Hi, our customers build screw-fastening stations, and they keep asking for a six-axis collaborative robot arm that arrives with its screwdriver fitted. They'd bolt it to their table, plug it in and start teaching. I expect about 1,000 a year. It works indoors, with people loading parts beside it and no fence. One electrical fault must not defeat the stop button, and the arm must not drop when power goes.

It should carry 6 kg, tool included, at 914 mm reach to the last wrist axis, and return to a point within 0.05 mm. Every joint should do at least 120°/s and a full turn each way wherever the links don't meet. Keep the whole thing under 30 kg so two people can lift it. The customer's controller gives 48 V and 250 W on average, and the station has 6 bar air. The screws are M3, up to 12 mm long and often stainless. They go into faces at any slant, some at the bottom of recesses 8 mm wide and 15 mm deep, at up to 1.2 N m and 1,000 rpm.

On fitting: stands already in the field take four M8 on a 132 mm circle, and the new station table takes four M6 on a 166 mm circle. We need to serve both. Some customers will swap our screwdriver for their own tool, so the tool end has to follow ISO 9409-1-50-4-M6 and offer the usual eight-pin M8 socket with 24 V. They also want to lead the arm by hand while teaching, and to see its status from all round. And if a joint fails, a technician should be able to change that joint on site.

**Design reasoning**

**1. What the loads ask of each axis**

The payload alone puts 6 × 9.81 × 0.914 = 54 N m on the shoulder. With the links' own weight I estimate about 114 N m at the shoulder, 52 at the elbow and 12 at wrist 1, arm stretched level. These are holding torques; starting and stopping come on top.

**2. Six axes, links side by side**

A four-axis arm can't drive into slanted faces. Five axes could aim a screwdriver, but the sixth lets the tool body turn clear of a fixture, and customers' own tools need it.

The reach is 427 + 390.5 + 96.5 = 914 mm. The upper arm runs 138 mm beside the base axis and the forearm 15.5 mm. I prefer this to a forked elbow, which stops early: here the tubes pass each other with at least 138 − 15.5 − 59 − 37.5 = 26 mm between them, and the elbow stops only where the wrist meets the upper arm.

**3. Three joint sizes**

One size for all six would be simplest. But a base-size joint weighs an estimated 4.2 kg, so six make 25 kg, and foot, disc and screwdriver take that past 30. Six sizes would multiply the tooling. I use three sizes, with housings 118, 96 and 75 mm across.

| | Base, shoulder | Elbow | Wrists |
|---|---|---|---|
| Motor × ratio × efficiency | 1.4 × 120 × 0.75 = 126 N m | 0.7 × 120 × 0.75 = 63 N m | 0.25 × 100 × 0.75 = 19 N m |
| Rated / peak | 126 / 217 N m | 63 / 113 N m | 14 / 36 N m (gear's limits) |
| Speed | 150°/s | 180°/s | 230°/s |
| Brake at output | 2 × 120 = 240 N m | 120 N m | 30 N m |
| Output bearing, static moment | 736 N m | 243 N m | 116 N m |

The gears are strain wave sets. A planetary gear with 3 arcminutes of play would move the tip 914 × 3/3438 = 0.8 mm, far over 0.05.

**4. Inside a joint**

- A crossed roller bearing carries the output, so one bearing takes tilt and thrust.
- The brake is spring-applied and sits on the motor shaft, where the gear multiplies it.
- Two magnetic rings face one read head and give motor angle and joint angle, so the arm knows its angle within a turn at switch-on. Each joint covers two turns, so the controller must remember which one it is in.
- A wave spring preloads the shaft bearings. In the wrists its 74 N exceeds the gear's 52 N peak thrust. In the larger joints it doesn't (120 against 174 N, 85 against 113 N), so a retaining ring shuts the front bearing in.
- Twelve M4 link screws on a 104 mm circle hold a large joint by friction: 12 × 3.9 kN × 0.15 × 52 mm = 365 N m, against 217.

**5. Changing a joint on site**

The link screws stay captive under the housing. With the cap off, a long key passes the board's edge and notches in the motor carrier, then holes in the bulkhead, and reaches each one. The joint comes off whole and calibrated. Axial screws from outside would need a flange wider than the barrel.

**6. Castings and tubes**

The housings are tees with a closed pot round the gear. At 1,000 a year they suit gravity die casting in A356 with a sand core; milling from solid would cut away most of a large block. I use them as cast, at a yield of 90 MPa.

The link tubes are turned from 6061 extrusion, 95/83 and 73/62 mm. Stiffness sizes them: 6 kg at full reach bends the upper tube by about 0.07 mm at the tip, while the elbow's peak of 113 N m makes under 10 MPa across the screw holes at its thin end. Silicone bands cover the tube screws.

**7. Wires through the axes**

Power, bus and two stop lines run through hollow shafts with 18, 15 and 8.5 mm bores and take the turn as twist. In the shoulder 360° over 130 mm is 2,770°/m, against 2,990 for the AWG22 wire.

The screwdriver's 7 mm and 4.5 mm cables and three hoses can't share an 8.5 mm bore. They run outside in a 33 mm conduit on three holders.

**8. Stopping with one fault**

The stop button opens two separate lines. One feeds the gate drivers and holds a switch in the brake's return closed. The other feeds the brake coils and the buffer that passes the motor signals. Either alone removes torque and closes the brakes without firmware. Each drive board reads both lines back.

**9. Foot, disc and tool end**

The foot carries the M8 pattern. A separate 12 mm disc converts it to the table's M6 circle, so one foot serves both mountings. The tool end has the ISO face, a ring lit by twelve LEDs, a hand-guiding button and the M8 socket.

**10. Picking up and driving the screw**

A magnet won't hold stainless screws, so the nozzle uses vacuum: at 0.6 bar on its 5 mm bore, 19.6 mm² × 0.06 = 1.2 N holds a screw of about a gram. The station makes the vacuum from its air.

Letting the arm push the bit would bury a few newtons in gear friction. Instead a 16 mm cylinder pushes with 201 mm² × 0.6 = 120 N over 60 mm. The bit starts 48 mm inside the nozzle and ends 12 mm beyond it, which drives an M3 × 12 home. The nozzle floats on the same rail under a spring of 6.6 to 23 N, with 8 mm of give left at full feed. Its last 20 mm are 7 mm across, for the recesses.

**Making**

- Gravity die cast, milled, painted: foot, six housings, forearm bend. Each housing's two pilots, for gear and motor, are bored in one set-up.
- Turned: tubes, output flanges, shafts, gear cases, bearing plates, motor carriers, disc, tool-end rings, nozzle, guide rod and its collar, bush.
- Milled from 6061 plate: seven screwdriver plates and blocks.
- Moulded: PC-ABS caps and pads, silicone bands, NBR joint rings.
- Sawn: heat bridges from extrusion, saddles from stainless tube. Coiled: nose spring. Die-cut: cap gaskets. Placed and reflowed: seven circuit boards.
- Bought: gear sets, bearings, motors, brakes, encoders, seals, rail, cylinder, driver, fittings, conduit parts.

**Assembly**

1. Build each joint on the bench, run it in and calibrate it.
2. Bolt down disc and foot; add base and shoulder joints.
3. Fit the upper tube, then the elbow on its forearm bend.
4. Fit the forearm tube, then the wrist, built backward from the tool flange. Wires go in while each tube is open.
5. Slide the bands over the tube screws and close the caps.
6. Fit holders and screwdriver. Tighten the bit bush only once the bit has centred it.

**Check against the brief**

- 6 kg with tool: met for holding, on estimated weights. With its centre 50 mm in front of the tool flange and the wrist turned outward, the payload stands 427 + 390.5 + 172 = 989 mm from the shoulder. That makes about 118 N m of the rated 126 there, and 56 of 63 at the elbow. Wrist 1's 12 N m, of its rated 14, already counts this pose: 6 × 9.81 × 0.172 = 10 N m for the payload, and the rest for the links. The margins are thin, so I must weigh the links and redo the sum before release; if it fails, the shoulder needs a stronger motor. Farther out, wrist 1 nears its rated 14 N m. Fast moves are to be tested. The screwdriver takes about 3.4 kg of it. A further 6 kg on top would ask about 151, 75 and 18 N m: over rated, under peak, so not allowed continuously.
- 914 mm reach: met.
- 0.05 mm repeatability: to be tested.
- 120°/s: met; the slowest joints do 150.
- Full turn each way: met by the bare joints on paper, with only 6 to 7% twist margin in the wires, so to be tested. The elbow meets the links at about 165°. Missed with the conduit fitted, which narrows the ranges. A question to the buyer: which ranges must stay with the screwdriver fitted? There are no hard stops; the controller holds the limits.
- Under 30 kg: met at an estimated 24.8 kg.
- 48 V, 250 W average: voltage met; average power to be tested on a real cycle.
- Screws, 1.2 N m, 1,000 rpm: each met by the driver's rating, the torque as a peak; 0.5 N m is continuous. Both at once would take 1.2 × 105 = 126 W from a 60 W motor: unless its maker's torque curve allows that briefly, it needs a stronger motor, or the buyer's word that the last turn may run slower. The driver's control, the air valves and the vacuum ejector are left to the station.
- Faces at any slant: missed overhead at the full 6 bar with the arm stretched out. The bit then stands 427 + 390.5 + 207 = 1,024 mm from the shoulder, where the feed's 120 N adds 123 N m to the shoulder's 114, over its 217 peak. The elbow passes its peak too (72 + 52 against 113), and wrist 1 just passes its own (25 + 12 against 36), so the station turns the air down overhead, to 4 bar by a second regulator: 201 × 0.4 = 80 N makes 196, 100 and 29 N m, all under peak. Whether that still holds the bit in the screw is to be tested. Elsewhere the feed can ask wrist 1 or 2 for 120 × 0.207 = 25 N m, over rated and under peak, so only while driving.
- Recesses 8 × 15 mm: met, with 7 × 20 mm.
- M8, M6 and ISO patterns, tool socket: met, with four M8 on 132 mm, four M6 on 166 mm, four M6 on 50 mm, and eight pins with 24 V.
- Stop with one fault: provided for in the arm; to be tested by fault injection. The station must cut the screwdriver's power and air with the same button, through two contacts and a doubled exhaust valve, as one fault mustn't defeat it here either.
- No drop: every brake exceeds its joint's holding torque; the sag while they close is to be tested. If the air goes too, the driver could sink along its rail, so the station puts a pilot-operated check valve in the lift hose, beside its air valves, and lets the feed hose open it. Should the lift hose itself tear, the driver and its slide, about 1.15 kg, settle on the nose spring: (11.3 − 6.6) / 0.27 = 17 mm lower, with the bit still 31 mm inside the nozzle.
- Work beside people: missed at the bit, where 120 N on 12.6 mm² makes 9.5 N/mm² and can pierce a hand; the nozzle's lift can't guard against it, as a finger under an empty nozzle lifts it about as far as a 12 mm screw does. A light curtain at the station must vent the feed as long as a hand reaches in toward the bit, again with a doubled valve. The arm's own contact forces are to be tested. The folded tubes stay 26 mm apart, as ISO 13854 asks 25 for a finger and the silicone bands bulge a little; 24 mm could trap one. A hand needs 100, so the controller limits the elbow's force there, to what the contact tests allow.
- Light from all round: met, though two pads cover 30 of its 236 mm.
- Leading by hand: button fitted; the feel is to be tested.
- Joint change on site: provided for; to be tried with a technician.
- Bolt down, plug in, teach: missed so far. The arm has one M23 socket, but its cable's controller end is still open, so the buyer must name the plug; the screwdriver also needs the station's control, valves, vacuum ejector and safety parts.
- Base housing's bulkhead: an estimated 45 MPa at peak torque against a yield of 90; fatigue is still to be worked out, and the casting to be tested.

The arm's manual makes the station's share a condition of use: the second regulator, the check valve, the light curtain, the two contacts and doubled valves that cut the screwdriver's power and air, and the elbow's force limit, which the customer sets in the controller. The model that follows still gives every joint its full turn, as without the conduit. Its release waits for the buyer's answer on the ranges.

design.py (build123d, millimetres) builds the pieces and their assembly, and ends with product, the parts list, where each made piece names the folder of its shop programs. Its other words: bodies: what moves as one, the first standing still; joins: how the copies of a body hold; joints: a tree, each at 0 in the pose drawn; stops: copies that meet at the end of a range; couples: gears, screws, belts and cables; springs: their two ends; cables: drawn only; order: each copy with the way it comes from, and how far; show: about six seconds of the product at work; stands: false if it is held, hung or bolted down; mounted: what a wall, door or bench holds; part_of: the larger machine; yearly: how many are made in a year; spec: the ratings, loads, sizes and flows of such a product; drives: what moves each axis; tools: tool points with their payload; unit: two parts of one bought reducer or screw; harnesses: wires and cables with their ends, holds and runs, cut to length. Part 1 of 4:

FILE: design.py
"""Six-axis collaborative arm, 6 kg and 914 mm, on its adapter disc, with a vacuum screwdriver and its dress pack."""

import math
from dataclasses import dataclass
from functools import cache

from build123d import *


# ---------------------------------------------------------------- axes and pose
SHOULDER_HEIGHT = 162.5
UPPER_ARM = 427
FOREARM = 390.5
WRIST_OFFSET = 147.5  # axis 5 beside axis 1
WRIST_DROP = 96.5
FLANGE_REACH = 92
UPPER_OFFSET = 138
FORE_OFFSET = 15.5  # leaves a finger 26 mm between the folded tubes
BASE_ANGLE, SHOULDER_ANGLE, ELBOW_ANGLE, SWIVEL_ANGLE = 25.5, 7.5, 88, -54
PITCH_ANGLE = -SHOULDER_ANGLE - ELBOW_ANGLE

# ---------------------------------------------------------------- threads: ISO 261 pitch, ISO 273 clearance, ISO 4762 head and key
PITCH = {2.5: 0.45, 3: 0.5, 4: 0.7, 5: 0.8, 6: 1, 8: 1.25}
CLEARANCE = {2.5: 2.9, 3: 3.4, 4: 4.5, 5: 5.5, 6: 6.6, 8: 9}
HEAD = {2.5: 4.5, 3: 5.5, 4: 7, 5: 8.5, 6: 10, 8: 13}
KEY = {2.5: 2, 3: 2.5, 4: 3, 5: 4, 6: 5, 8: 6}
COUNTERSUNK_KEY = {3: 2, 4: 2.5, 5: 3}
DRILL_POINT = 140
LEAD_IN, HEAD_SINK = 0.4, 0.3
PILOT_PLAY, SPIGOT_PLAY = 0.04, 0.1
GLUE_GAP, PRESS, HUB_PRESS = 0.06, 0.01, 0.02
FINE_PLAY, CARRIER_PLAY = 0.01, 0.02  # of the pilots which centre gear and motor
DIAMOND_PLAY, DIAMOND_LAND = 0.05, 0.6  # of the pins which clock them: their holes may lie 0.12 off the radius

# ---------------------------------------------------------------- the joints: z runs from the output face to the cap, the neck points to +x
FLANGE_PILOT, FLANGE_RIM, FLANGE_WEB, FLANGE_FLARE = 3, 3.5, 4, 0.8
HOUSING_FRONT = 8.5
RING_COLLAR, RING_GROOVE, RING_BEAD, RING_LAND, RING_SLEEVE = 2.4, 1.6, 1.1, 1, 0.65  # inward from the housing's outside
GROOVE_TOP, BEAD_TOP, SKIRT_Z, LIP_Z, RING_TOP = 5.2, 5.8, 6.2, 7.5, HOUSING_FRONT - 0.2
RING_STRETCH, RING_LIP = 0.4, 0.3
KEY_HOLE, KEY_FLUTE = {3: 3.3, 4: 4.2}, 20  # the key's way to a link screw of this thread
BAND_WIDTH, BAND_WALL, BAND_STRETCH = 19, 2, 0.02
SPIGOT_LENGTH, CORE_RADIUS = 18, 2
GASKET_SHEET, GASKET_GAP, GASKET_BEAD = 3, 2.4, 0.8
CAP_RIBS, CAP_RIB_REACH = (30, 120, 240, 330), 4
CAP_WALL, CAP_DRAFT, CAP_CROWN, CAP_SEAT, CAP_BOSS = 2.2, 1, 1.5, 6.5, 9
PLATE_RIM, CARRIER_WALL, CARRIER_FLOOR, CARRIER_PILOT, WAVE_HEIGHT = 2, 2, 4, 2, 1
RETAINER, RETAINER_WALL, RETAINER_GROOVE, RETAINER_DEPTH, RETAINER_LAND = 0.65, 2.2, 0.7, 0.8, 1
HEAD_HEIGHT, HEAD_EAR, PILLAR_THREAD = 7, 1.5, 2.5
ENCODER_HUB, ENCODER_SEAT, ENCODER_LIP, ENCODER_RING, ENCODER_TOP, TUBE_BEARING_Z, TUBE_END = -2.5, 0.9, 1.4, 2, 4, 5, 9  # above the brake
BOARD, GROMMET_LIP = 1.6, 1
DOWEL, DOWEL_LENGTH, GEAR_DOWEL_SEAT, SHAFT_FLAT, FLAT_PLAY = 3, 8, 5, 0.6, 0.03
PILLAR_ANGLE, BRAKE_SCREW_ANGLE = 60, 90
SOCKET_ANGLE = {"brake": 105, "encoder": 205}


@dataclass(eq=False)
class JointSize:
    name: str
    d: float  # housing
    wall: float
    neck_z: float
    seam_z: float  # the slanted rim, on the axis
    slant: float
    top: float
    blend: tuple  # neck to barrel: output side, cap side
    cap_corner: float
    cap_screws: tuple  # thread, count, circle; likewise below
    link_screws: tuple
    hub_screws: tuple
    cup_screws: tuple
    race_screws: tuple
    gear_screws: tuple
    pilot_d: float
    case_d: float
    race_d: float
    race_top: float
    gear: int
    cup_d: float
    spline_d: float
    spline_width: float
    gear_length: float
    ratio: int
    gear_bore: float  # the housing round the gear
    gear_dowel: tuple  # diameter, length
    bulkhead: float
    carrier_flange: float
    motor_d: float
    motor_length: float
    rotor_d: float
    bearing: tuple  # number, bore, outside, width
    seal: tuple  # outside, width
    tube_d: float
    tube_bore: float
    tube_bearing: tuple
    tube_seal: tuple
    brake_d: float
    brake_length: float
    pillar_circle: float
    board_d: float
    board_bore: float
    motor_socket: tuple
    link_angle: float  # of the first link screw
    carrier_screws: tuple  # count, angle of the first
    lead_slot: tuple  # angle, width
    wave: tuple  # strip, waves, free height
    retained: bool  # the gear's peak thrust is more than the wave spring's force
    board_pillar: float

    def __post_init__(s):
        s.r, s.bore = s.d / 2, s.d - 2 * s.wall
        _, s.shaft_d, s.bearing_d, s.bearing_width = s.bearing
        s.end_d = s.shaft_d - 1
        s.mouth_d, s.mouth_z = s.bore + 2, FLANGE_WEB + 3 * s.link_screws[0] + 0.5  # the link screws rise clear of their threads in it, and stay captive
        s.key_hole, s.key_notch = KEY_HOLE[s.link_screws[0]], s.link_screws[0] + 1
        s.tube_end_d = s.tube_bearing[1]
        s.hub_d = s.rotor_d + 2
        s.boss_d = s.cup_screws[2] + HEAD[s.cup_screws[0]] + 0.5
        s.spline_top = s.race_top - 1 + s.gear_length
        s.spline_z = s.spline_top - s.spline_width
        s.bulkhead_z = s.spline_top + PLATE_RIM
        s.carrier_z = s.bulkhead_z + s.bulkhead
        s.land_z, s.land_d = s.carrier_z + CARRIER_PILOT, s.bore - 1
        s.carrier_d, s.flange_top = s.motor_d + 2 * CARRIER_WALL, s.land_z + s.carrier_flange
        s.front_bearing_z = s.spline_top + 1.5 + s.seal[1]
        s.front_bearing_top = s.front_bearing_z + s.bearing_width
        s.stator_z = s.carrier_z + 1
        s.stator_top = s.stator_z + s.motor_length
        s.winding = round(s.motor_length / 5)
        s.rotor_z, s.rotor_top = s.stator_z + s.winding, s.stator_top - s.winding
        s.floor_z = s.stator_top + 0.5
        s.brake_z = s.floor_z + CARRIER_FLOOR
        s.lip_top = s.floor_z + s.bearing_width + WAVE_HEIGHT + 1
        s.brake_top = s.brake_z + s.brake_length
        s.head_d = s.shaft_d + 19
        s.board_z = s.brake_top + HEAD_EAR + s.board_pillar
        s.board_top = s.board_z + BOARD
        s.keyhole_x = s.board_d / 2 - round(0.3 * s.board_bore)
        s.lead_r, (s.lead_angle, s.lead_width) = s.motor_d / 2 - 4.5, s.lead_slot
        s.rim = Plane((0, 0, s.seam_z), x_dir=(cos(s.slant), 0, sin(s.slant)), z_dir=(-sin(s.slant), 0, cos(s.slant)))


def sin(angle):
    return math.sin(math.radians(angle))


def cos(angle):
    return math.cos(math.radians(angle))


def tan(angle):
    return math.tan(math.radians(angle))


LARGE = JointSize("Large", d=118, wall=4, neck_z=71, seam_z=114.5, slant=18, top=146, blend=(3, 3.5), cap_corner=7, cap_screws=(3, 4, 100),
                  link_screws=(4, 12, 104), hub_screws=(5, 12, 50), cup_screws=(5, 12, 36), race_screws=(4, 12, 84), gear_screws=(4, 16, 75),
                  pilot_d=94, case_d=95, race_d=66, race_top=20, gear=25, cup_d=62, spline_d=85, spline_width=10, gear_length=37, ratio=120,
                  gear_bore=106, gear_dowel=(4, 20), bulkhead=9, carrier_flange=5, motor_d=85, motor_length=27, rotor_d=52, bearing=(6806, 30, 42, 7), seal=(38, 4),
                  tube_d=22, tube_bore=18, tube_bearing=(6704, 20, 27, 4), tube_seal=(28, 4),
                  brake_d=76, brake_length=13, pillar_circle=64, board_d=92, board_bore=18, motor_socket=(0.5, -32),
                  link_angle=7.5, carrier_screws=(4, 22.5), lead_slot=(235, 8), wave=(0.5, 4, 2.1), retained=True, board_pillar=12)
MEDIUM = JointSize("Medium", d=96, wall=3.5, neck_z=66, seam_z=104, slant=18, top=134, blend=(6, 5), cap_corner=6, cap_screws=(3, 4, 81),
                   link_screws=(4, 8, 82.5), hub_screws=(4, 12, 41), cup_screws=(4, 12, 30), race_screws=(3, 16, 66), gear_screws=(3, 16, 62),
                   pilot_d=72, case_d=74, race_d=54, race_top=16, gear=20, cup_d=50, spline_d=70, spline_width=8, gear_length=33.5, ratio=120,
                   gear_bore=85.5, gear_dowel=(3, 18), bulkhead=7, carrier_flange=5, motor_d=69, motor_length=23, rotor_d=42, bearing=(6805, 25, 37, 7), seal=(33, 4),
                   tube_d=18, tube_bore=15, tube_bearing=(6703, 17, 23, 4), tube_seal=(24, 4),
                   brake_d=73, brake_length=12, pillar_circle=64, board_d=80, board_bore=16, motor_socket=(0, -28),
                   link_angle=22.5, carrier_screws=(4, 10), lead_slot=(235, 8), wave=(0.4, 4, 2), retained=True, board_pillar=10)
SMALL = JointSize("Small", d=75, wall=3, neck_z=51.5, seam_z=84.5, slant=20, top=118, blend=(4.5, 6), cap_corner=5, cap_screws=(2.5, 3, 61),
                  link_screws=(3, 8, 64), hub_screws=(3, 8, 28), cup_screws=(3, 8, 20), race_screws=(3, 8, 49), gear_screws=(3, 8, 44),
                  pilot_d=55, case_d=57, race_d=38, race_top=14, gear=14, cup_d=35, spline_d=50, spline_width=6, gear_length=28.5, ratio=100,
                  gear_bore=65.5, gear_dowel=(3, 16), bulkhead=5, carrier_flange=4, motor_d=50, motor_length=16, rotor_d=30, bearing=(6803, 17, 26, 5), seal=(23, 3),
                  tube_d=11, tube_bore=8.5, tube_bearing=(6700, 10, 15, 4), tube_seal=(17, 4),
                  brake_d=54, brake_length=11, pillar_circle=46, board_d=58, board_bore=9, motor_socket=(-4, -20.5),
                  link_angle=22.5, carrier_screws=(4, 45), lead_slot=(265, 6), wave=(0.4, 3, 1.8), retained=False, board_pillar=10)


@dataclass(frozen=True)
class TubeSeat:
    """A housing's spigot in a link tube, with the radial screws that the band hides"""
    d: float
    bore: float
    thread: float
    length: float
    count: int


SEAT = {LARGE: TubeSeat(104, 90, 5, 12, 10), MEDIUM: TubeSeat(84, 72, 4, 10, 10), SMALL: TubeSeat(63, 51, 4, 10, 6)}

# Each housing: its size, the neck's length from the axis, whether the neck ends in a spigot or in a tapped flange, and how that flange's holes are clocked.
# All links are clocked so that the link screws stand under their key holes in the pose in which the arm is built.
BASE_HOUSING = (LARGE, UPPER_OFFSET - LARGE.neck_z, False, -SHOULDER_ANGLE)
SHOULDER_HOUSING = (LARGE, 69, True)
ELBOW_HOUSING = (MEDIUM, 63, True)
WRIST_1_HOUSING = (SMALL, 51, True)
WRIST_2_HOUSING = (SMALL, WRIST_OFFSET - FORE_OFFSET - SMALL.neck_z, False, -PITCH_ANGLE - 180)
WRIST_3_HOUSING = (SMALL, WRIST_DROP - SMALL.neck_z, False, -SWIVEL_ANGLE - 90)
BEND_RISE, BEND_RUN, BEND_RADIUS = UPPER_OFFSET - MEDIUM.neck_z - FORE_OFFSET, 66, 52

UPPER_TUBE_D, UPPER_TUBE_BORE, UPPER_TUBE_LENGTH = 95, 83, UPPER_ARM - SHOULDER_HOUSING[1] - ELBOW_HOUSING[1]
FORE_TUBE_D, FORE_TUBE_BORE, FORE_TUBE_LENGTH = 73, 62, FOREARM - BEND_RUN - WRIST_1_HOUSING[1]
FLARE_START, FLARE_END = 22.5, 50

# ---------------------------------------------------------------- foot and disc
DISC_D, DISC_THICKNESS, DISC_CIRCLE, DISC_PIN_CIRCLE = 236, 12, 166, 172
FOOT_D, FOOT_RIM, FOOT_WAIST, FOOT_HEIGHT = 150, 20, 66, SHOULDER_HEIGHT - LARGE.neck_z
FOOT_BORE, FOOT_CIRCLE, FOOT_PAD, FOOT_SEAT, FOOT_RECESS = 112, 132, 22, 14, 18
FOOT_SOCKET_Z, FOOT_SOCKET_Y, FOOT_SOCKET_THREAD, FOOT_SOCKET_FACE = 42, 60, 20, 27
EARTH_RADIUS, EARTH_ANGLE, EARTH_Z, EARTH_BOSS, EARTH_LUG = 49.5, 160, 16, 12, 0.8

# ---------------------------------------------------------------- tool end, measured back from the output face of joint 6
TOOL_FACE = SMALL.neck_z - FLANGE_REACH
LIGHT_TOP, LIGHT_BOTTOM, LIGHT_SEAT, LIGHT_LAND, LEDS = -7, -16, 71.4, 1.5, 12
LIGHT_Z = (LIGHT_TOP + LIGHT_BOTTOM) / 2
STRIP_SEAT, STRIP_WIDTH, STRIP_FOIL, STRIP_ANGLE = 68.6, 5, 0.3, 270
ISO_RIM, ISO_RECESS, ISO_CIRCLE, ISO_THREAD, ISO_PIN = 63, 31.5, 50, 6, 6  # ISO 9409-1-50-4-M6
TOOL_BOARD_Z, TOOL_BOARD_D, TOOL_BOARD_CIRCLE, TOOL_POCKET, TOOL_TIE, COLLAR_PILOT, COLLAR_REACH = -27, 53, 43, 36, 9, 58, 1.5
PAD_LENGTH, PAD_WIDTH, PAD_HEIGHT = 30, 15, 4
PORT_Z = PAD_WIDTH / 2 - PAD_LENGTH
KEY_ANGLE, TOOL_SOCKET_ANGLE, PORT_THREAD, PORT_PITCH, PORT_RIM, PORT_SEAT, PORT_DEPTH, SOCKET_TOP = 45, 135, 8, 0.5, 10, 1, 9, 7

# ---------------------------------------------------------------- screwdriver, measured from the middle of the spacer's face
SPACER, TOOL_PLATE, ADAPTER_WIDTH, ADAPTER_HEIGHT = 18, 10, 70, 116
BACK_THICKNESS, BACK_WIDTH, BACK_FOOT, BACK_TOP = 12, 60, -170, 154
EDGE_BREAK = 0.3  # round the back plate's faces and counterbores
SENSOR_HOLES = (-123, -109, -62, -48, 44, 58, 99)  # spare threads in the back plate's edge
RAIL_X, RAIL_FOOT, RAIL_LENGTH, RAIL_PITCH = TOOL_PLATE + BACK_THICKNESS, -158, 280, 40
CARRIAGE_LENGTH, CARRIAGE_CAP, CARRIAGE_HOLES = 43, 8, 25
BLOCK_X, BLOCK_SEAT, BLOCK_FRONT, BLOCK_WIDTH = RAIL_X + 16, 59.5, 70, 40
SHELF_Z, FEED_TOP, NOSE_FOOT, NOSE_TOP, NOSE_WIDTH = 39, 110, -144, -82, 18
SHELF_TOP = SHELF_Z + TOOL_PLATE
FEED_Z, NOSE_Z = (SHELF_TOP + FEED_TOP) / 2, (NOSE_FOOT + NOSE_TOP) / 2
ROD_X, ROD_D, ROD_HEAD, ROD_LENGTH, COLLAR_D, COLLAR_LENGTH = 60, 8, 9.5, 150, 29, 10
SPRING_D, SPRING_WIRE, SPRING_COILS, SPRING_FREE, SPRING_FITTED = 12, 1, 24, 135, SHELF_Z - COLLAR_LENGTH - NOSE_TOP
BIT_X, BIT_D, NOZZLE_D, NOZZLE_TIP = 97, 4, 9, -209
NOSE_FLANGE, NOSE_THREAD, NOZZLE_FLANGE, BUSH_FLANGE = 22, 2.5, 5, 4
DRIVER_WIDTH, DRIVER_HEIGHT, DRIVER_PILOT, PLUG_LENGTH, SMALL_PLUG_LENGTH, BOOT_RADIUS, BOOT_TURN = 30, 153, 22, 38, 24, 50, 46
CYLINDER_NOSE, BRACKET_HEEL = 16, 13
FEED_STROKE, NOSE_FLOAT, BIT_REACH = 60, 68, 12  # the bit passes the nozzle by its reach, and so runs an M3 x 12 home
CARRIAGE_WIDTH, DATUM_EDGE, SHELF_PIN_SEAT = 32, 2, 5  # each block's edge lies against the reference side of its carriage
BUSH_SHANK, BUSH_FLOAT, BUSH_SEAL, BUSH_CORD, BUSH_GROOVE, BUSH_SEAL_Z = 8, 0.15, 6.5, 1.5, 2, -4
BUSH_MOUTH, BUSH_MOUTH_ANGLE = 10, 30  # the lead-in for the bush's O-ring
SEAM = 0.5

# ---------------------------------------------------------------- dress pack
CONDUIT_D, BALL_D, PROTECTOR_D, HOLDER_HEIGHT, HOLDER_LENGTH = 33, 47, 53, 37, 30
SADDLE_HEIGHT, SADDLE_WIDTH, SADDLE_WALL, CLAMP_WIDTH, CLAMP_BAND, CLAMP_EYE = 15, 30, 2, 11, 0.7, 11
UPPER_HOLDERS, FORE_HOLDER, FORE_HOLDER_TURN, CLAMP_TURN = (135, 314), 231, -22, -28


# ================================================================ features that many pieces share
def polar(radius, angle):
    return radius * cos(angle), radius * sin(angle)


def circle_of(count, diameter, start=None):
    """Evenly spaced places; the first lies half a step from +x unless start says otherwise."""
    start = 180 / count if start is None else start
    return [polar(diameter / 2, start + 360 * k / count) for k in range(count)]


def grid_of(xs, ys):
    return [(x, y) for x in xs for y in ys]


def above(z):
    return Plane.XY.offset(z)


def below(z):
    return Plane((0, 0, z), x_dir=(1, 0, 0), z_dir=(0, 0, -1))


def from_below(spots):
    return [(x, -y) for x, y in spots]


def radial(radius, angle, z):
    return Plane((*polar(radius, angle), z), x_dir=(0, 0, 1), z_dir=(*polar(1, angle), 0))


@dataclass
class Holes:
    """Like holes in one face, whose normal points out of the metal. kind: drill, tap, ream or flat (a flat floor)."""
    face: Plane
    spots: list
    d: float
    depth: float
    kind: str = "drill"
    through: bool = False
    counterbore: tuple = None
    countersink: float = 0
    fine: float = 0

    def __post_init__(self):
        self.pitch = (self.fine or PITCH[self.d]) if self.kind == "tap" else 0
        self.core = round(self.d - 0.2, 1) if self.kind == "ream" else round(self.d - self.pitch, 2)
        self.drilled = self.depth + (0 if self.through else {"tap": 1.6 * self.pitch, "ream": 0.6}.get(self.kind, 0))
        self.point = 0 if self.kind == "flat" else self.core / 2 / tan(DRILL_POINT / 2)
        self.mouths = [self.face.from_local_coords(spot) for spot in self.spots]


def tapped(face, spots, thread, engaged):
    return Holes(face, spots, thread, engaged + 1.6 * PITCH[thread], "tap")


def cleared(face, spots, thread, length, sunk=0, edge=0):
    """edge: the chamfer at the counterbore's mouth."""
    wide = HEAD[thread] + 0.5
    return Holes(face, spots, CLEARANCE[thread], length, through=True, counterbore=(wide, sunk) if sunk else None, countersink=edge and wide + 2 * edge)


def half_section(points):
    """A sketch in XZ through (radius, z); a third number is the radius of the arc that ends there, positive if clockwise."""
    with BuildSketch(Plane.XZ) as sketch:
        with BuildLine():
            for a, b in zip(points, points[1:] + points[:1]):
                if len(b) == 3:
                    RadiusArc(a[:2], b[:2], b[2])
                elif math.dist(a[:2], b) > 1e-6:
                    Line(a[:2], b)
        make_face()
    return sketch.sketch


def steps(z, *lands):
    """Corners of a stepped round face that starts at z; each land is (diameter, the z where it ends)."""
    corners = []
    for d, end in lands:
        corners += [(d / 2, z), (d / 2, end)]
        z = end
    return corners


def contour(outside, inside, lead_in=LEAD_IN):
    """The half section of a round piece, with a lead-in on each square outer corner."""
    corners, result = outside + inside[::-1], []
    for a, b, c in zip(corners[-1:] + corners, corners, corners[1:] + corners[:1]):
        u, v = Vector(*b[:2]) - Vector(*a[:2]), Vector(*c[:2]) - Vector(*b[:2])
        size = min(lead_in, round(0.4 * u.length, 1), round(0.4 * v.length, 1))
        if size > 0.1 and b[0] > 0 and u.cross(v).Z > 0 and abs(u.dot(v)) < 1e-6:
            result += [tuple(Vector(*b) + way.normalized() * size)[:2] for way in (-u, v)]
        else:
            result.append(b)
    return result


def ring_section(outside, bore, z0, z1, lead_in=0.3):
    return half_section(contour(steps(z0, (outside, z1)), steps(z0, (bore, z1)), lead_in))


def hole_shape(holes):
    side = [(holes.d / 2, 0)]
    if holes.counterbore:
        side = steps(0, (holes.counterbore[0], -holes.counterbore[1])) + [(holes.d / 2, -holes.counterbore[1])]
    if holes.countersink:
        mouth = side[0][0]
        side[:1] = [(holes.countersink / 2, 0), (mouth, mouth - holes.countersink / 2)]
    side.append((holes.d / 2, -holes.depth))
    if holes.drilled > holes.depth:
        side += steps(-holes.depth, (holes.core, -holes.drilled))
    with BuildPart() as hole:
        revolve(half_section([(0, 0), *side, (0, -holes.drilled - (0 if holes.through else holes.point))]), Axis.Z)
    return hole.part


def drill(groups):
    """Cuts the holes into the part that is being built."""
    for holes in groups:
        shape = hole_shape(holes)
        add([holes.face.location * Pos(*spot) * shape for spot in holes.spots], mode=Mode.SUBTRACT)


def threads_of(groups):
    return [{"male": False, "d": h.d, "pitch": h.pitch, "from": list(mouth - h.face.z_dir * (h.counterbore or (0, 0))[1]), "to": list(mouth - h.face.z_dir * h.depth)}
            for h in groups if h.kind == "tap" for mouth in h.mouths]


def round_bar(d, z0, z1, plane=Plane.XY):
    with BuildPart() as bar:
        with BuildSketch(plane.offset(z0)):
            Circle(d / 2)
        extrude(amount=z1 - z0)
    return bar.part


def rounded_bar(d, length, plane):
    with BuildPart() as bar:
        add(round_bar(d, 0, length))
        fillet(bar.edges().sort_by(Axis.Z)[-1], CORE_RADIUS)
    return plane.location * bar.part


# ================================================================ housings, caps and tubes
def neck_plane(s):
    return Plane((0, 0, s.neck_z), x_dir=(0, 0, 1), z_dir=(1, 0, 0))


def blended_tee(s, front, neck):
    """Barrel and neck of one diameter. The blend between them is tight in the crotch and spreads to a soft V on the flanks."""
    r, soft, weight = s.r, 0.3 * s.r, (1, math.sqrt(0.5), 1)
    faces, flats = [], {-1: [], 1: []}
    for end, radius in zip((-1, 1), s.blend):
        flank = [Vector(0, 0, end * soft), Vector(), Vector(soft, 0, 0)]
        crotch = [Vector(r, 0, end * (r + radius)), Vector(r, 0, end * r), Vector(r + radius, 0, end * r)]
        for side in flats:
            out = Vector(0, side * r, 0)
            faces.append(Face.make_bezier_surface([[a + out, c + out, c] for a, c in zip(flank, crotch)], [[u * v for v in weight] for u in weight]))
            flats[side].append(Edge.make_bezier(*[a + out for a in flank], weights=list(weight)))
    faces += [Face(Wire([a, b, Edge.make_line(a @ 0, b @ 0)])) for a, b in flats.values()]
    low, high = (r + radius for radius in s.blend)
    mouth = [(0, -soft), (2 * r, soft - 2 * low), (2 * r, 2 * high - soft), (0, soft)]
    throat = [(soft, 0), (4 * low - 3 * soft, -4 * r), (4 * high - 3 * soft, 4 * r)]
    mouth, throat = (extrude(half_section(wedge), s.d, both=True, mode=Mode.PRIVATE) for wedge in (mouth, throat))
    for face in round_bar(s.d, front - s.neck_z, s.top - s.neck_z).faces():
        faces += (face - mouth).faces()
    for face in round_bar(s.d, 0, neck, Plane((0, 0, 0), (0, 0, 1), (1, 0, 0))).faces().sort_by(Axis.X)[1:]:
        faces += (face & throat).faces()
    return Pos(0, 0, s.neck_z) * Solid(Shell(faces)).fix()


def flange_depth(s):
    return 3 * s.link_screws[0] + 1


def link_spots(s, clock=0):
    return circle_of(*s.link_screws[1:], start=s.link_angle + clock)


def link_dowel_spots(s, clock=0):
    return link_spots(s, clock - 180 / s.link_screws[1])[:1]


def link_holes(s, face, clock=0):
    """Threads and dowel hole for the next joint's output flange."""
    thread = s.link_screws[0]
    return [tapped(face, link_spots(s, clock), thread, 2 * thread), Holes(face, link_dowel_spots(s, clock), DOWEL, DOWEL_LENGTH - FLANGE_RIM, "ream")]


def seat_faces(s, radius, z):
    return [radial(radius, 360 * (k + 0.5) / SEAT[s].count, z) for k in range(SEAT[s].count)]


def spigot_holes(s, shoulder):
    seat = SEAT[s]
    return [Holes(Plane(shoulder.location * face.location), [(0, 0)], seat.thread, (seat.d - seat.bore) / 2 + 0.5, "tap", through=True)
            for face in seat_faces(s, seat.d / 2, BAND_WIDTH / 2)]


def spigot(s, shoulder, stock):
    outside = steps(-1, (SEAT[s].d - SPIGOT_PLAY + 2 * stock, SPIGOT_LENGTH + stock))
    with BuildPart() as stub:
        revolve(half_section(contour(outside, steps(-1, (0, SPIGOT_LENGTH + stock)), 0 if stock else LEAD_IN)), Axis.Z)
    return shoulder.location * stub.part


def pilot_bore(face, d, depth):
    with BuildPart() as bore:
        revolve(half_section([(0, 0), (d / 2 + LEAD_IN, 0), (d / 2, -LEAD_IN), (d / 2, -depth), (0, -depth)]), Axis.Z)
    return face.location * bore.part


def housing_skin(s, neck, to_tube, stock=0):
    """The solid outside of a housing; stock is what the casting carries on its machined faces."""
    with BuildPart() as skin:
        add(blended_tee(s, SKIRT_Z - stock, neck + stock))
        split(bisect_by=s.rim.offset(stock), keep=Keep.BOTTOM)
        if to_tube:
            add(spigot(s, neck_plane(s).offset(neck), stock))
    return skin.part


def housing_room(s, neck, to_tube, stock=0):
    """The cored inside: barrel and neck, less the closed pot round the gear, whose floor is the bulkhead that carries gear and motor"""
    throat, step = (SEAT[s].bore, neck - 6) if to_tube else (s.pilot_d - 3, neck - flange_depth(s))
    root, web, seat = s.gear_bore / 2, s.r - 1.5, s.case_d / 2
    with BuildPart() as room:
        add(round_bar(s.bore, 0, s.top))
        add(rounded_bar(s.bore - 1, step, neck_plane(s)))
        add(round_bar(throat, step - 1, neck + SPIGOT_LENGTH * to_tube + 5, neck_plane(s)))
        pot = [(s.hub_d / 2 - stock, s.bulkhead_z - stock), (seat, s.bulkhead_z - stock), (seat, s.bulkhead_z + 0.5), (root - CORE_RADIUS, s.bulkhead_z + 0.5),
               (root, s.bulkhead_z + 0.5 - CORE_RADIUS, CORE_RADIUS), (root, -1), (web, -1), (web, s.land_z + 1), (s.land_d / 2, s.land_z + 1), (s.land_d / 2, s.land_z + stock),
               (s.carrier_d / 2 - stock, s.land_z + stock), (s.carrier_d / 2 - stock, s.carrier_z + stock), (s.hub_d / 2 - stock, s.carrier_z + stock)]
        revolve(half_section(pot), Axis.Z, mode=Mode.SUBTRACT)
    return room.part


def carrier_spots(s):
    count, start = s.carrier_screws
    return circle_of(count, s.cap_screws[2], start)


def gear_dowel_spots(s):
    return [(s.gear_screws[2] / 2, 0)]


def gear_dowel_holes(s, face, length, lead_in=0):
    d = s.gear_dowel[0] + DIAMOND_PLAY
    return Holes(face, gear_dowel_spots(s), d, length, "ream", through=True, countersink=lead_in and d + 2 * lead_in)


def carrier_dowel_spots(s):
    return [(s.cap_screws[2] / 2, 0)]


def bulkhead_holes(s):
    thread, count, circle = s.gear_screws
    return [Holes(above(s.carrier_z), circle_of(count, circle), CLEARANCE[thread], s.bulkhead, through=True, countersink=2.24 * thread + 0.6),
            Holes(above(s.land_z), carrier_spots(s), thread, s.bulkhead + CARRIER_PILOT, "tap", through=True), gear_dowel_holes(s, below(s.bulkhead_z), s.bulkhead, LEAD_IN),
            Holes(above(s.land_z), carrier_dowel_spots(s), DOWEL, DOWEL, "ream"), Holes(above(s.land_z), link_spots(s), s.key_hole, s.bulkhead + CARRIER_PILOT, through=True)]


def flute_spots(s):
    """The centres of the shallow flutes in the pot's wall, which carry the key holes on to the link screws."""
    _, count, circle = s.link_screws
    return circle_of(count, circle + s.key_hole + 0.3 - KEY_FLUTE, s.link_angle)


def neck_holes(s, neck, to_tube, clock=0):
    face = neck_plane(s).offset(neck)
    return spigot_holes(s, face) if to_tube else link_holes(s, face, clock)


def make_housing(s, neck, to_tube, clock=0):
    land = s.r - RING_LAND  # the skirt on which the joint ring's lip runs
    skirt = [(land - LEAD_IN, SKIRT_Z), (s.r + 1, SKIRT_Z), (s.r + 1, HOUSING_FRONT), (land, HOUSING_FRONT), (land, SKIRT_Z + LEAD_IN)]
    with BuildPart() as housing:
        add(housing_skin(s, neck, to_tube))
        add([housing_room(s, neck, to_tube), round_bar(s.mouth_d, 0, s.mouth_z)], mode=Mode.SUBTRACT)
        revolve(half_section(skirt), Axis.Z, mode=Mode.SUBTRACT)
        with BuildSketch():
            with Locations(flute_spots(s)):
                Circle(KEY_FLUTE / 2)
        extrude(amount=s.bulkhead_z, mode=Mode.SUBTRACT)
        add([pilot_bore(below(s.bulkhead_z), s.hub_d, 1), pilot_bore(above(s.land_z), s.carrier_d, 1)], mode=Mode.SUBTRACT)
        if not to_tube:
            add(pilot_bore(neck_plane(s).offset(neck), s.pilot_d, FLANGE_PILOT + 1), mode=Mode.SUBTRACT)
        drill(bulkhead_holes(s) + neck_holes(s, neck, to_tube, clock))
    return housing.part


BEND_END = Plane((BEND_RUN, 0, -BEND_RISE), x_dir=(0, 0, 1), z_dir=(1, 0, 0))


def bent_bar(d):
    """Down from the elbow's output face, and round into the forearm along +x."""
    with BuildPart() as bar:
        with BuildLine():
            FilletPolyline((0, 0, 0), (0, 0, -BEND_RISE), BEND_END.origin, radius=BEND_RADIUS)
        with BuildSketch():
            Circle(d / 2)
        sweep()
    return bar.part


def bend_skin(stock=0):
    with BuildPart() as skin:
        add(bent_bar(MEDIUM.d))
        if stock:
            add([round_bar(MEDIUM.d, 0, stock, end) for end in (Plane.XY, BEND_END)])
        add(spigot(MEDIUM, BEND_END, stock))
    return skin.part


def bend_room():
    with BuildPart() as room:
        add(bent_bar(MEDIUM.bore - 1))
        split(bisect_by=above(-flange_depth(MEDIUM)), keep=Keep.BOTTOM)
        split(bisect_by=BEND_END.offset(-6), keep=Keep.BOTTOM)
        add(round_bar(MEDIUM.pilot_d - 3, -flange_depth(MEDIUM) - 1, 5))
        add(round_bar(SEAT[MEDIUM].bore, -7, SPIGOT_LENGTH + 5, BEND_END))
    return room.part


def bend_holes():
    return link_holes(MEDIUM, Plane.XY, ELBOW_ANGLE - 180) + spigot_holes(MEDIUM, BEND_END)


def make_forearm_bend():
    with BuildPart() as bend:
        add(bend_skin())
        add(bend_room(), mode=Mode.SUBTRACT)
        add(pilot_bore(Plane.XY, MEDIUM.pilot_d, FLANGE_PILOT + 1), mode=Mode.SUBTRACT)
        drill(bend_holes())
    return bend.part


def cap_dome(s, inset):
    """A drafted skirt under a crowned top, inset from the cap's outside."""
    foot, top = s.seam_z - s.r * tan(s.slant) - 2, s.top - inset
    r = s.r - inset
    edge = (r - (top - CAP_CROWN - foot) * tan(CAP_DRAFT), top - CAP_CROWN)
    with BuildPart() as dome:
        with BuildSketch(Plane.XZ) as section:
            with BuildLine():
                Polyline((0, top), (0, foot), (r, foot), edge)
                TangentArc((0, top), edge, tangent=(1, 0))
            make_face()
            fillet(section.vertices().sort_by_distance(edge)[0], s.cap_corner - inset)
        revolve(axis=Axis.Z)
    return dome.part


def cap_places(s):
    _, count, circle = s.cap_screws
    return PolarLocations(circle / 2, count, start_angle=180 / count)


def cap_skin(s):
    with BuildPart() as skin:
        add(cap_dome(s, 0))
        with BuildSketch(above(s.top - CAP_SEAT)):
            with cap_places(s):
                Circle(HEAD[s.cap_screws[0]] / 2 + 0.6)
        extrude(amount=CAP_SEAT, taper=-3, mode=Mode.SUBTRACT)
    return skin.part


def cap_room(s):
    """The inside, less a boss under each screw that runs out into the skirt."""
    width = HEAD[s.cap_screws[0]] + 4.5
    with BuildPart() as boss:
        for rise in (0, CAP_BOSS):
            with BuildSketch(above(s.top - CAP_BOSS + rise)):
                with Locations((6, 0)):
                    SlotCenterToCenter(12, width + 2 * rise * tan(3))
        loft()
    with BuildPart() as room:
        add(cap_dome(s, CAP_WALL))
        with cap_places(s):
            add(boss.part, mode=Mode.SUBTRACT)
    return room.part


def cap_rib(s, angle):
    """Reaches past the rim into the housing's bore, so that the cap can't slide down its slanted seat."""
    foot, inner = s.seam_z + s.bore / 2 * cos(angle) * tan(s.slant) - CAP_RIB_REACH, s.bore / 2 - 3.5
    with BuildPart() as blade:
        for z in (foot, s.top):
            draft = (z - foot) * tan(0.6)
            with BuildSketch(above(z)):
                with PolarLocations(inner + 5, 1, start_angle=angle):
                    Rectangle(10 + 2 * draft, 0.9 + 2 * draft)
        loft()
    with BuildPart() as tip:
        revolve(half_section([(0, foot), (s.bore / 2 - 0.9, foot), (s.bore / 2 - 0.2, foot + 9), (0, foot + 9)]), Axis.Z)
        add(blade.part, mode=Mode.INTERSECT)
    with BuildPart() as rib:
        add(blade.part)
        add(cap_dome(s, CAP_WALL / 2), mode=Mode.INTERSECT)
        split(bisect_by=s.rim.offset(GASKET_GAP), keep=Keep.TOP)
        add(tip.part)
    return rib.part


def cap_holes(s):
    thread, count, circle = s.cap_screws
    return [cleared(above(s.top - CAP_SEAT), circle_of(count, circle), thread, CAP_BOSS - CAP_SEAT)]


def make_cap(s):
    with BuildPart() as cap:
        add(cap_skin(s))
        add(cap_room(s), mode=Mode.SUBTRACT)
        split(bisect_by=s.rim.offset(GASKET_GAP), keep=Keep.TOP)
        add([cap_rib(s, angle) for angle in CAP_RIBS])
        drill(cap_holes(s))
    return cap.part


def gasket_radii(s):
    return [(r / cos(s.slant), r) for r in (s.r + GASKET_BEAD, s.r - 3.3)]


def make_cap_gasket(s):
    outer, inner = gasket_radii(s)
    with BuildPart() as gasket:
        with BuildSketch():
            Ellipse(*outer)
            Ellipse(*inner, mode=Mode.SUBTRACT)
        extrude(amount=GASKET_SHEET)
    return gasket.part


def crowned_section(r, wall, z0, z1, crown):
    half = (z1 - z0) / 2
    return [(r - wall, z0), (r - crown / 2, z0), (r - crown / 2, z1, -(half ** 2 + crown ** 2) / 2 / crown), (r - wall, z1)]


def make_joint_ring(s):
    """As moulded. Its foot is stretched into the output flange's groove; the sleeve above is free at its end, and lays a greased lip on the housing's skirt with 0.03 N/mm."""
    r = s.r - RING_STRETCH
    toe, *outside, _ = crowned_section(r + 0.3, RING_GROOVE + 0.3, FLANGE_RIM, RING_TOP, 0.3)
    sleeve, tip, heel = r - RING_SLEEVE, r - RING_LAND - RING_LIP, GROOVE_TOP - 0.1
    inside = [(sleeve, RING_TOP), (tip, LIP_Z + 0.3), (tip, LIP_Z), (sleeve, LIP_Z - 0.6), (sleeve, heel), (r - RING_GROOVE, heel)]
    with BuildPart() as ring:
        revolve(half_section([toe, *outside, *inside]), Axis.Z)
    return ring.part


def make_band(s):
    with BuildPart() as band:
        revolve(half_section(crowned_section(s.r + 0.2, BAND_WALL + 0.2 + BAND_STRETCH * s.r, 0, BAND_WIDTH, 0.3)), Axis.Z)
    return band.part


UPPER_TUBE = (LARGE, MEDIUM, UPPER_TUBE_D, UPPER_TUBE_BORE, UPPER_TUBE_LENGTH)
FORE_TUBE = (MEDIUM, SMALL, FORE_TUBE_D, FORE_TUBE_BORE, FORE_TUBE_LENGTH)


def link_tube_section(root, tip, d, bore, length):
    drop, run = root.r - d / 2, FLARE_END - FLARE_START
    outside = steps(0, (root.d - 2 * BAND_WALL, BAND_WIDTH), (root.d, FLARE_START)) + [(d / 2, FLARE_END, (run ** 2 + drop ** 2) / 2 / drop), (d / 2, length - BAND_WIDTH)]
    outside += steps(length - BAND_WIDTH, (tip.d - 2 * BAND_WALL, length))
    inside = steps(0, (SEAT[root].d, BAND_WIDTH)) + steps(FLARE_END - 10, (bore, length - BAND_WIDTH), (SEAT[tip].d, length))
    return contour(outside, inside)


def link_tube_holes(root, tip, d, bore, length):
    return [Holes(face, [(0, 0)], CLEARANCE[SEAT[s].thread], s.r - BAND_WALL - SEAT[s].d / 2 + 0.5, through=True, countersink=2.24 * SEAT[s].thread + 0.6)
            for s, z in ((root, BAND_WIDTH / 2), (tip, length - BAND_WIDTH / 2)) for face in seat_faces(s, s.r - BAND_WALL, z)]


def make_link_tube(*sizes):
    with BuildPart() as tube:
        revolve(half_section(link_tube_section(*sizes)), Axis.Z)
        drill(link_tube_holes(*sizes))
    return tube.part


# ================================================================ foot and disc
FOOT_BOLTS = circle_of(4, FOOT_CIRCLE)
FOOT_PINS = circle_of(2, FOOT_CIRCLE, start=0)
TABLE_BOLTS = circle_of(4, DISC_CIRCLE, start=0)
TABLE_BOLT_SEAT, TABLE_BOLT_LENGTH = 7, 16


def disc_holes():
    top = above(DISC_THICKNESS)
    return [Holes(top, FOOT_BOLTS, 8, DISC_THICKNESS, "tap", through=True), cleared(top, TABLE_BOLTS, 6, DISC_THICKNESS, sunk=TABLE_BOLT_SEAT),
            Holes(top, FOOT_PINS, 6, 7, "ream"), Holes(top, circle_of(4, DISC_PIN_CIRCLE), 6, DISC_THICKNESS, "ream", through=True)]


def disc_section():
    return contour(steps(0, (DISC_D, DISC_THICKNESS)), steps(0, (0, DISC_THICKNESS)), 0.6)


def make_adapter_disc():
    with BuildPart() as disc:
        revolve(half_section(disc_section()), Axis.Z)
        drill(disc_holes())
    return disc.part


def foot_skin(stock=0):
    flare = [(0, -stock), (FOOT_D / 2 + stock * tan(2), -stock), (FOOT_D / 2 - FOOT_RIM * tan(2), FOOT_RIM), (FOOT_D / 2 - 2.5, FOOT_RIM + 6, -12),
             (LARGE.r + 0.5, FOOT_WAIST, 78), (LARGE.r - stock * 0.5 / (FOOT_HEIGHT - FOOT_WAIST), FOOT_HEIGHT + stock), (0, FOOT_HEIGHT + stock)]
    with BuildPart() as recess:
        for rise in (0, FOOT_HEIGHT):
            with BuildSketch(above(FOOT_PAD + rise)):
                with Locations((LARGE.r + 1.8 + FOOT_RECESS, 0)):
                    RectangleRounded(2 * FOOT_RECESS + 2 * rise * tan(1.2), FOOT_RECESS + 2 * rise * tan(1.2), 5)
        loft()
    with BuildPart() as skin:
        revolve(half_section(flare), Axis.Z)
        with PolarLocations(0, 4, start_angle=45):
            add(recess.part, mode=Mode.SUBTRACT)
    return skin.part


def foot_room():
    roof, throat = FOOT_HEIGHT - flange_depth(LARGE), LARGE.pilot_d / 2 - 1
    with BuildPart() as room:
        revolve(half_section([(0, -5), (FOOT_BORE / 2, -5), (FOOT_BORE / 2 - 3, roof - 3), (FOOT_BORE / 2 - 6, roof, -3.2), (throat, roof),
                              (throat - 0.7, FOOT_HEIGHT + 5), (0, FOOT_HEIGHT + 5)]), Axis.Z)
        with BuildSketch(above(EARTH_Z)):  # the earth screw's boss
            with PolarLocations(EARTH_RADIUS + 5, 1, start_angle=EARTH_ANGLE):
                SlotCenterToCenter(10, EARTH_BOSS)
        extrude(amount=FOOT_HEIGHT, taper=-1.2, mode=Mode.SUBTRACT)
    return room.part


FOOT_SOCKET = radial(FOOT_SOCKET_Y, 90, FOOT_SOCKET_Z)
EARTH_FACE = below(EARTH_Z).shift_origin((*polar(EARTH_RADIUS, EARTH_ANGLE), EARTH_Z))


def foot_holes():
    return link_holes(LARGE, above(FOOT_HEIGHT), BASE_ANGLE - 90) + [
        cleared(above(FOOT_HEIGHT), FOOT_BOLTS, 8, FOOT_HEIGHT, sunk=FOOT_HEIGHT - FOOT_SEAT), Holes(below(0), FOOT_PINS, 6.04, 6, "ream"),
        tapped(EARTH_FACE, [(0, 0)], 4, 7.5),
        Holes(FOOT_SOCKET.offset(12), [(0, 0)], FOOT_SOCKET_THREAD, 22, "tap", through=True, counterbore=(FOOT_SOCKET_FACE, 12), fine=1.5)]


def make_foot():
    with BuildPart() as foot:
        add(foot_skin())
        add(foot_room(), mode=Mode.SUBTRACT)
        add(pilot_bore(above(FOOT_HEIGHT), LARGE.pilot_d, FLANGE_PILOT + 1), mode=Mode.SUBTRACT)
        drill(foot_holes())
    return foot.part


# ================================================================ tool end
def tool_collar_section():
    foot = LIGHT_BOTTOM - COLLAR_REACH
    outside = steps(foot, (COLLAR_PILOT - PILOT_PLAY, LIGHT_BOTTOM), (STRIP_SEAT, LIGHT_TOP - LIGHT_LAND), (LIGHT_SEAT, LIGHT_TOP), (SMALL.d, 0))
    return contour(outside, steps(foot, (SMALL.pilot_d, 0)), 0.3)


def tool_collar_holes():
    """The radial hole passes the light strip's leads."""
    thread, count, circle = SMALL.link_screws
    window = Holes(radial(STRIP_SEAT / 2, STRIP_ANGLE, LIGHT_Z), [(0, 0)], STRIP_WIDTH + 0.5, (STRIP_SEAT - SMALL.pilot_d) / 2 + 0.5, through=True)
    return [cleared(Plane.XY, circle_of(count, circle), thread, -LIGHT_BOTTOM), link_holes(SMALL, Plane.XY)[1], window]


def make_tool_collar():
    with BuildPart() as collar:
        revolve(half_section(tool_collar_section()), Axis.Z)
        drill(tool_collar_holes())
    return collar.part


def light_ring_section():
    return contour(steps(LIGHT_BOTTOM, (SMALL.d, LIGHT_TOP - 0.05)), steps(LIGHT_BOTTOM, (LIGHT_SEAT + 0.2, LIGHT_TOP - 0.05)), 0.3)


def make_light_ring():
    with BuildPart() as ring:
        revolve(half_section(light_ring_section()), Axis.Z)
    return ring.part


def make_light_strip():
    """Stuck round the collar; its LEDs shine straight into the ring."""
    with BuildPart() as strip:
        with BuildSketch():
            Circle(STRIP_SEAT / 2 + STRIP_FOIL)
            Circle((STRIP_SEAT + GLUE_GAP) / 2, mode=Mode.SUBTRACT)
            Rectangle(2, STRIP_SEAT, align=(Align.CENTER, Align.MIN), mode=Mode.SUBTRACT)
        extrude(amount=STRIP_WIDTH / 2, both=True)
        with PolarLocations(STRIP_SEAT / 2 + STRIP_FOIL + 0.3, LEDS, start_angle=180 / LEDS):
            Box(0.8, 3.5, 2.8)
    return strip.part


def tool_flange_section():
    outside = steps(TOOL_FACE, (ISO_RIM, TOOL_FACE + 4), (SMALL.d, LIGHT_BOTTOM))
    inside = steps(TOOL_FACE, (ISO_RECESS, TOOL_FACE + 6), (0, TOOL_BOARD_Z - 3.5), (TOOL_POCKET, TOOL_BOARD_Z), (SMALL.pilot_d, LIGHT_BOTTOM - COLLAR_REACH - 0.2), (COLLAR_PILOT, LIGHT_BOTTOM))
    return contour(outside, inside, 0.6)


KEY_PORT, SOCKET_PORT = (radial(SMALL.r, angle, PORT_Z) for angle in (KEY_ANGLE, TOOL_SOCKET_ANGLE))


def tool_flange_holes():
    thread, count, circle = SMALL.link_screws
    return [tapped(above(LIGHT_BOTTOM), circle_of(count, circle), thread, 5), tapped(above(TOOL_BOARD_Z), circle_of(3, TOOL_BOARD_CIRCLE), 2.5, 4.5),
            tapped(below(TOOL_FACE), circle_of(4, ISO_CIRCLE), ISO_THREAD, 8.5), Holes(below(TOOL_FACE), [(ISO_CIRCLE / 2, 0)], ISO_PIN, 6, "ream"),
            *(Holes(port, [(0, 0)], PORT_THREAD, SMALL.r - SMALL.pilot_d / 2 + 0.5, "tap", through=True, fine=PORT_PITCH) for port in (KEY_PORT, SOCKET_PORT))]


def make_tool_flange():
    with BuildPart() as flange:
        revolve(half_section(tool_flange_section()), Axis.Z)
        drill(tool_flange_holes())
    return flange.part


def tool_spacer_section():
    """Lies flush on the tool flange and repeats its face."""
    outside = steps(-SPACER, (ISO_RIM, 4 - SPACER), (SMALL.d, 3.9))
    return contour(outside, steps(-SPACER, (ISO_RECESS, 0), (ISO_RIM + PILOT_PLAY, 3.9)))


def tool_spacer_holes():
    face = below(-SPACER)
    return [cleared(face, circle_of(4, ISO_CIRCLE), ISO_THREAD, SPACER), Holes(face, [(ISO_CIRCLE / 2, 0)], ISO_PIN + 0.02, SPACER, "ream", through=True)]


def make_tool_spacer():
    with BuildPart() as spacer:
        revolve(half_section(tool_spacer_section()), Axis.Z)
        drill(tool_spacer_holes())
    return spacer.part


def pad_bed():
    """The tool end that a pad lies on: x along it, z out of the port."""
    return round_bar(SMALL.d, -2 * PAD_LENGTH, 2 * PAD_LENGTH, Plane((0, 0, -SMALL.r), x_dir=(0, 0, -1), z_dir=(1, 0, 0)))


def make_tool_pad():
    """The rim of the button or socket clamps it, and its hollow back keeps it from turning."""
    with BuildPart() as pad:
        with BuildSketch(above(-1)):
            with Locations(((PAD_LENGTH - PAD_WIDTH) / 2, 0)):
                SlotOverall(PAD_LENGTH, PAD_WIDTH)
        extrude(amount=PAD_HEIGHT + 1)
        fillet(pad.faces().sort_by(Axis.Z)[-1].edges(), 2)
        add(pad_bed(), mode=Mode.SUBTRACT)
        drill([Holes(above(PAD_HEIGHT), [(0, 0)], PORT_THREAD + 0.2, PAD_HEIGHT + 1, through=True, counterbore=(PORT_RIM + 0.3, PAD_HEIGHT - PORT_SEAT))])
    return pad.part

def make_guide_key():
    with BuildPart() as key:
        outside = steps(-PORT_DEPTH, (PORT_THREAD, PORT_SEAT), (PORT_RIM, PAD_HEIGHT), (7, PAD_HEIGHT + 1.5))
        revolve(half_section(contour(outside, steps(-PORT_DEPTH, (0, PAD_HEIGHT + 1.5)), 0.2)), Axis.Z)
    return key.part


def make_tool_socket():
    """M8 x 1 to IEC 61076-2-104: the insert stands in the threaded barrel, with seven contacts round one, and the keyway in their gap."""
    floor, face = PORT_SEAT + 1, SOCKET_TOP - 0.5
    with BuildPart() as socket:
        revolve(half_section(contour(steps(-PORT_DEPTH, (PORT_THREAD, PORT_SEAT), (PORT_RIM, SOCKET_TOP)), steps(-PORT_DEPTH, (0, floor), (8, SOCKET_TOP)), 0.2)), Axis.Z)
        with BuildSketch(above(floor)):
            Circle(2.7)
            with Locations((0, 0), *circle_of(8, 3.6, start=0)[1:]):
                Circle(0.35, mode=Mode.SUBTRACT)
            with Locations((2.7, 0)):
                Rectangle(1.4, 1, mode=Mode.SUBTRACT)
        extrude(amount=face - floor)
    return socket.part


SOCKET_PINS = circle_of(7, 11, start=0)


def make_foot_socket():
    with BuildPart() as socket:  # M23 receptacle
        revolve(half_section(contour(steps(-9, (FOOT_SOCKET_THREAD, 0), (26, 5), (23, 22)), steps(-9, (0, 16), (19, 22)))), Axis.Z)
        with BuildSketch(above(16)):
            Circle(1)
            with Locations(SOCKET_PINS):
                Circle(1)
        extrude(amount=5.5)
    return socket.part


# ================================================================ inside the joints
def output_flange_section(s):
    outside = steps(-FLANGE_PILOT, (s.pilot_d - SPIGOT_PLAY, 0), (s.d, FLANGE_RIM), (s.d - 2 * RING_BEAD, BEAD_TOP))
    inside = steps(FLANGE_FLARE - FLANGE_PILOT, (s.tube_bore, 0), (s.tube_d + SPIGOT_PLAY, FLANGE_WEB - 1), (s.race_d - 1, FLANGE_WEB), (s.d - 2 * RING_COLLAR, BEAD_TOP))
    return contour(outside, [(s.tube_bore / 2 + FLANGE_FLARE, -FLANGE_PILOT), *inside], 0.3)


def output_flange_holes(s):
    hub_thread, hub_count, hub_circle = s.hub_screws
    return [cleared(below(0), from_below(link_spots(s)), s.link_screws[0], FLANGE_WEB), Holes(below(0), from_below(link_dowel_spots(s)), DOWEL + 0.02, FLANGE_WEB, "ream", through=True),
            cleared(below(-FLANGE_PILOT), circle_of(hub_count, hub_circle), hub_thread, FLANGE_PILOT + FLANGE_WEB - 1)]


def make_output_flange(s):
    with BuildPart() as flange:
        revolve(half_section(output_flange_section(s)), Axis.Z)
        revolve(ring_section(s.d, s.d - 2 * RING_GROOVE, FLANGE_RIM, GROOVE_TOP, 0), Axis.Z, mode=Mode.SUBTRACT)
        drill(output_flange_holes(s))
    return flange.part


def cable_tube_seats(s):
    """Diameter, from and to: the foot, pressed through the whole inner race down onto the flange; the body, on which the inner seal runs; the seat of encoder ring and bearing."""
    root, shoulder = s.race_top - 1, s.brake_top + ENCODER_RING
    return [(s.tube_d + HUB_PRESS, 0, root), (s.tube_d - GLUE_GAP, root, shoulder), (s.tube_end_d - FINE_PLAY, shoulder, s.brake_top + TUBE_END)]


def cable_tube_section(s):
    (foot, start, root), (body, _, shoulder), (seat, _, end) = cable_tube_seats(s)
    foot, body, seat, bore = foot / 2, body / 2, seat / 2, s.tube_bore / 2
    return [(foot - 0.3, start), (foot, start + 0.3), (foot, root), (body, root), (body, shoulder), (seat, shoulder), (seat, end - 0.2), (seat - 0.2, end),
            (bore + 0.3, end), (bore, end - 0.3), (bore, start + 0.3), (bore + 0.3, start)]


def make_cable_tube(s):
    with BuildPart() as tube:
        revolve(half_section(cable_tube_section(s)), Axis.Z)
    return tube.part


RACE_Z, RACE_PILOT, CUP_BOSS = FLANGE_WEB + 1, 2.4, 5
SCREW_LENGTH = {LARGE: dict(link=12, hub=16, cup=12, race=20, gear=30, carrier=12), MEDIUM: dict(link=12, hub=12, cup=12, race=16, gear=25, carrier=12),
                SMALL: dict(link=10, hub=12, cup=10, race=12, gear=20, carrier=10)}


def race_screw_seat(s):
    return RACE_Z + s.race_screws[0] + 0.2


def gear_case_section(s):
    outside = steps(s.race_top - 1.5, (s.race_d + RACE_PILOT - FINE_PLAY, s.race_top), (s.case_d, s.spline_z + 2.5))
    return contour(outside, steps(s.race_top - 1.5, (s.race_d, s.spline_z), (s.spline_d, s.spline_z + 2.5)), 0.3)


def gear_case_holes(s):
    return [tapped(below(s.race_top), circle_of(*s.race_screws[1:], start=0), s.race_screws[0], race_screw_seat(s) + SCREW_LENGTH[s]["race"] - s.race_top),
            tapped(above(s.spline_z), circle_of(*s.gear_screws[1:]), s.gear_screws[0], s.spline_z - s.carrier_z + HEAD_SINK + SCREW_LENGTH[s]["gear"]),
            Holes(above(s.spline_z), gear_dowel_spots(s), s.gear_dowel[0], GEAR_DOWEL_SEAT, "ream")]


def make_gear_case(s):
    with BuildPart() as case:
        revolve(half_section(gear_case_section(s)), Axis.Z)
        drill(gear_case_holes(s))
    return case.part


def make_roller_outer_race(s):
    thread, count, circle = s.race_screws
    with BuildPart() as race:
        revolve(half_section(contour(steps(RACE_Z, (s.case_d, s.race_top)), steps(RACE_Z, (s.race_d, s.race_top - 2), (s.race_d + RACE_PILOT, s.race_top)), 0.2)), Axis.Z)
        revolve(ring_section(s.race_d + 6.4, s.race_d + 3.8, s.race_top - 0.8, s.race_top, 0), Axis.Z, mode=Mode.SUBTRACT)
        drill([cleared(below(RACE_Z), circle_of(count, circle, start=0), thread, s.race_top - RACE_Z, sunk=race_screw_seat(s) - RACE_Z)])
    return race.part


def cup_spots(s):
    """Staggered between the hub screws."""
    return circle_of(*s.cup_screws[1:], start=0)


def inner_race_holes(s):
    """Blind, so that no grease gets out along them."""
    thread, count, circle = s.hub_screws
    return [tapped(below(FLANGE_WEB - 1), circle_of(count, circle), thread, SCREW_LENGTH[s]["hub"] - FLANGE_PILOT - FLANGE_WEB + 1),
            tapped(above(s.race_top - 1), cup_spots(s), s.cup_screws[0], SCREW_LENGTH[s]["cup"] - CUP_BOSS)]


def make_roller_inner_race(s):
    with BuildPart() as race:
        inside = steps(FLANGE_WEB - 1, (s.tube_d, s.race_top - 1), (s.boss_d, s.race_top))
        revolve(half_section(contour(steps(FLANGE_WEB - 1, (s.race_d - 1 - PILOT_PLAY, RACE_Z), (s.race_d - 0.1, s.race_top - 2), (s.race_d - 1, s.race_top)), inside, 0.2)), Axis.Z)
        drill(inner_race_holes(s))
    return race.part


def make_flexspline(s):
    floor = s.race_top - 1
    with BuildPart() as cup:
        outside = steps(floor, (s.boss_d - FINE_PLAY, floor + 2.5), (s.cup_d, s.spline_top - 0.5))
        inside = steps(floor, (s.tube_d + 1, floor + CUP_BOSS), (s.boss_d, floor + 3.3), (s.cup_d - 1.6, s.spline_top - 0.5))
        revolve(half_section(contour(outside, inside, 0)), Axis.Z)
        drill([cleared(below(floor), cup_spots(s), s.cup_screws[0], CUP_BOSS)])
    return cup.part


def make_circular_spline(s):
    thread, count, circle = s.gear_screws
    with BuildPart() as spline:
        revolve(ring_section(s.spline_d - FINE_PLAY, s.cup_d + 0.4, s.spline_z, s.spline_top), Axis.Z)
        drill([cleared(above(s.spline_top), circle_of(count, circle), thread, s.spline_width), gear_dowel_holes(s, above(s.spline_top), s.spline_width)])
    return spline.part


def flatted_bore(s, play=0):
    """play: over the shaft's flat."""
    with BuildSketch() as bore:
        Circle(s.end_d / 2)
        with Locations((s.end_d / 2 - SHAFT_FLAT + play, 0)):
            Rectangle(2, s.end_d, align=(Align.MIN, Align.CENTER), mode=Mode.SUBTRACT)
    return bore.sketch


def tube_seal_z(s):
    return s.spline_z - 0.5 - s.tube_seal[1]


def make_wave_generator(s):
    """Its hub holds the seal that keeps the grease out of the hollow shaft."""
    with BuildPart() as cam:
        add(round_bar(s.cup_d - 1.8, s.spline_z, s.spline_top - 1))
        revolve(ring_section(0.87 * s.cup_d, 0.76 * s.cup_d, s.spline_top - 2, s.spline_top, 0), Axis.Z, mode=Mode.SUBTRACT)
        extrude(flatted_bore(s), s.top, mode=Mode.SUBTRACT)
        seat, z = s.tube_seal[0] / 2, tube_seal_z(s)
        revolve(half_section([(seat + LEAD_IN, z), (seat + 2.5, z), (seat + 2.5, s.spline_z), (seat, s.spline_z), (seat, z + LEAD_IN)]), Axis.Z)
    return cam.part


def bearing_plate_section(s):
    top = s.front_bearing_top + (RETAINER_GROOVE + RETAINER_LAND) * s.retained
    inside = steps(s.spline_top - 2, (s.spline_d, s.spline_top), (s.shaft_d + 2, s.spline_top + 1), (s.seal[0], s.front_bearing_z), (s.bearing_d - PRESS, top))
    return contour(steps(s.spline_top - 2, (s.case_d, s.bulkhead_z), (s.hub_d - FINE_PLAY, top)), inside)
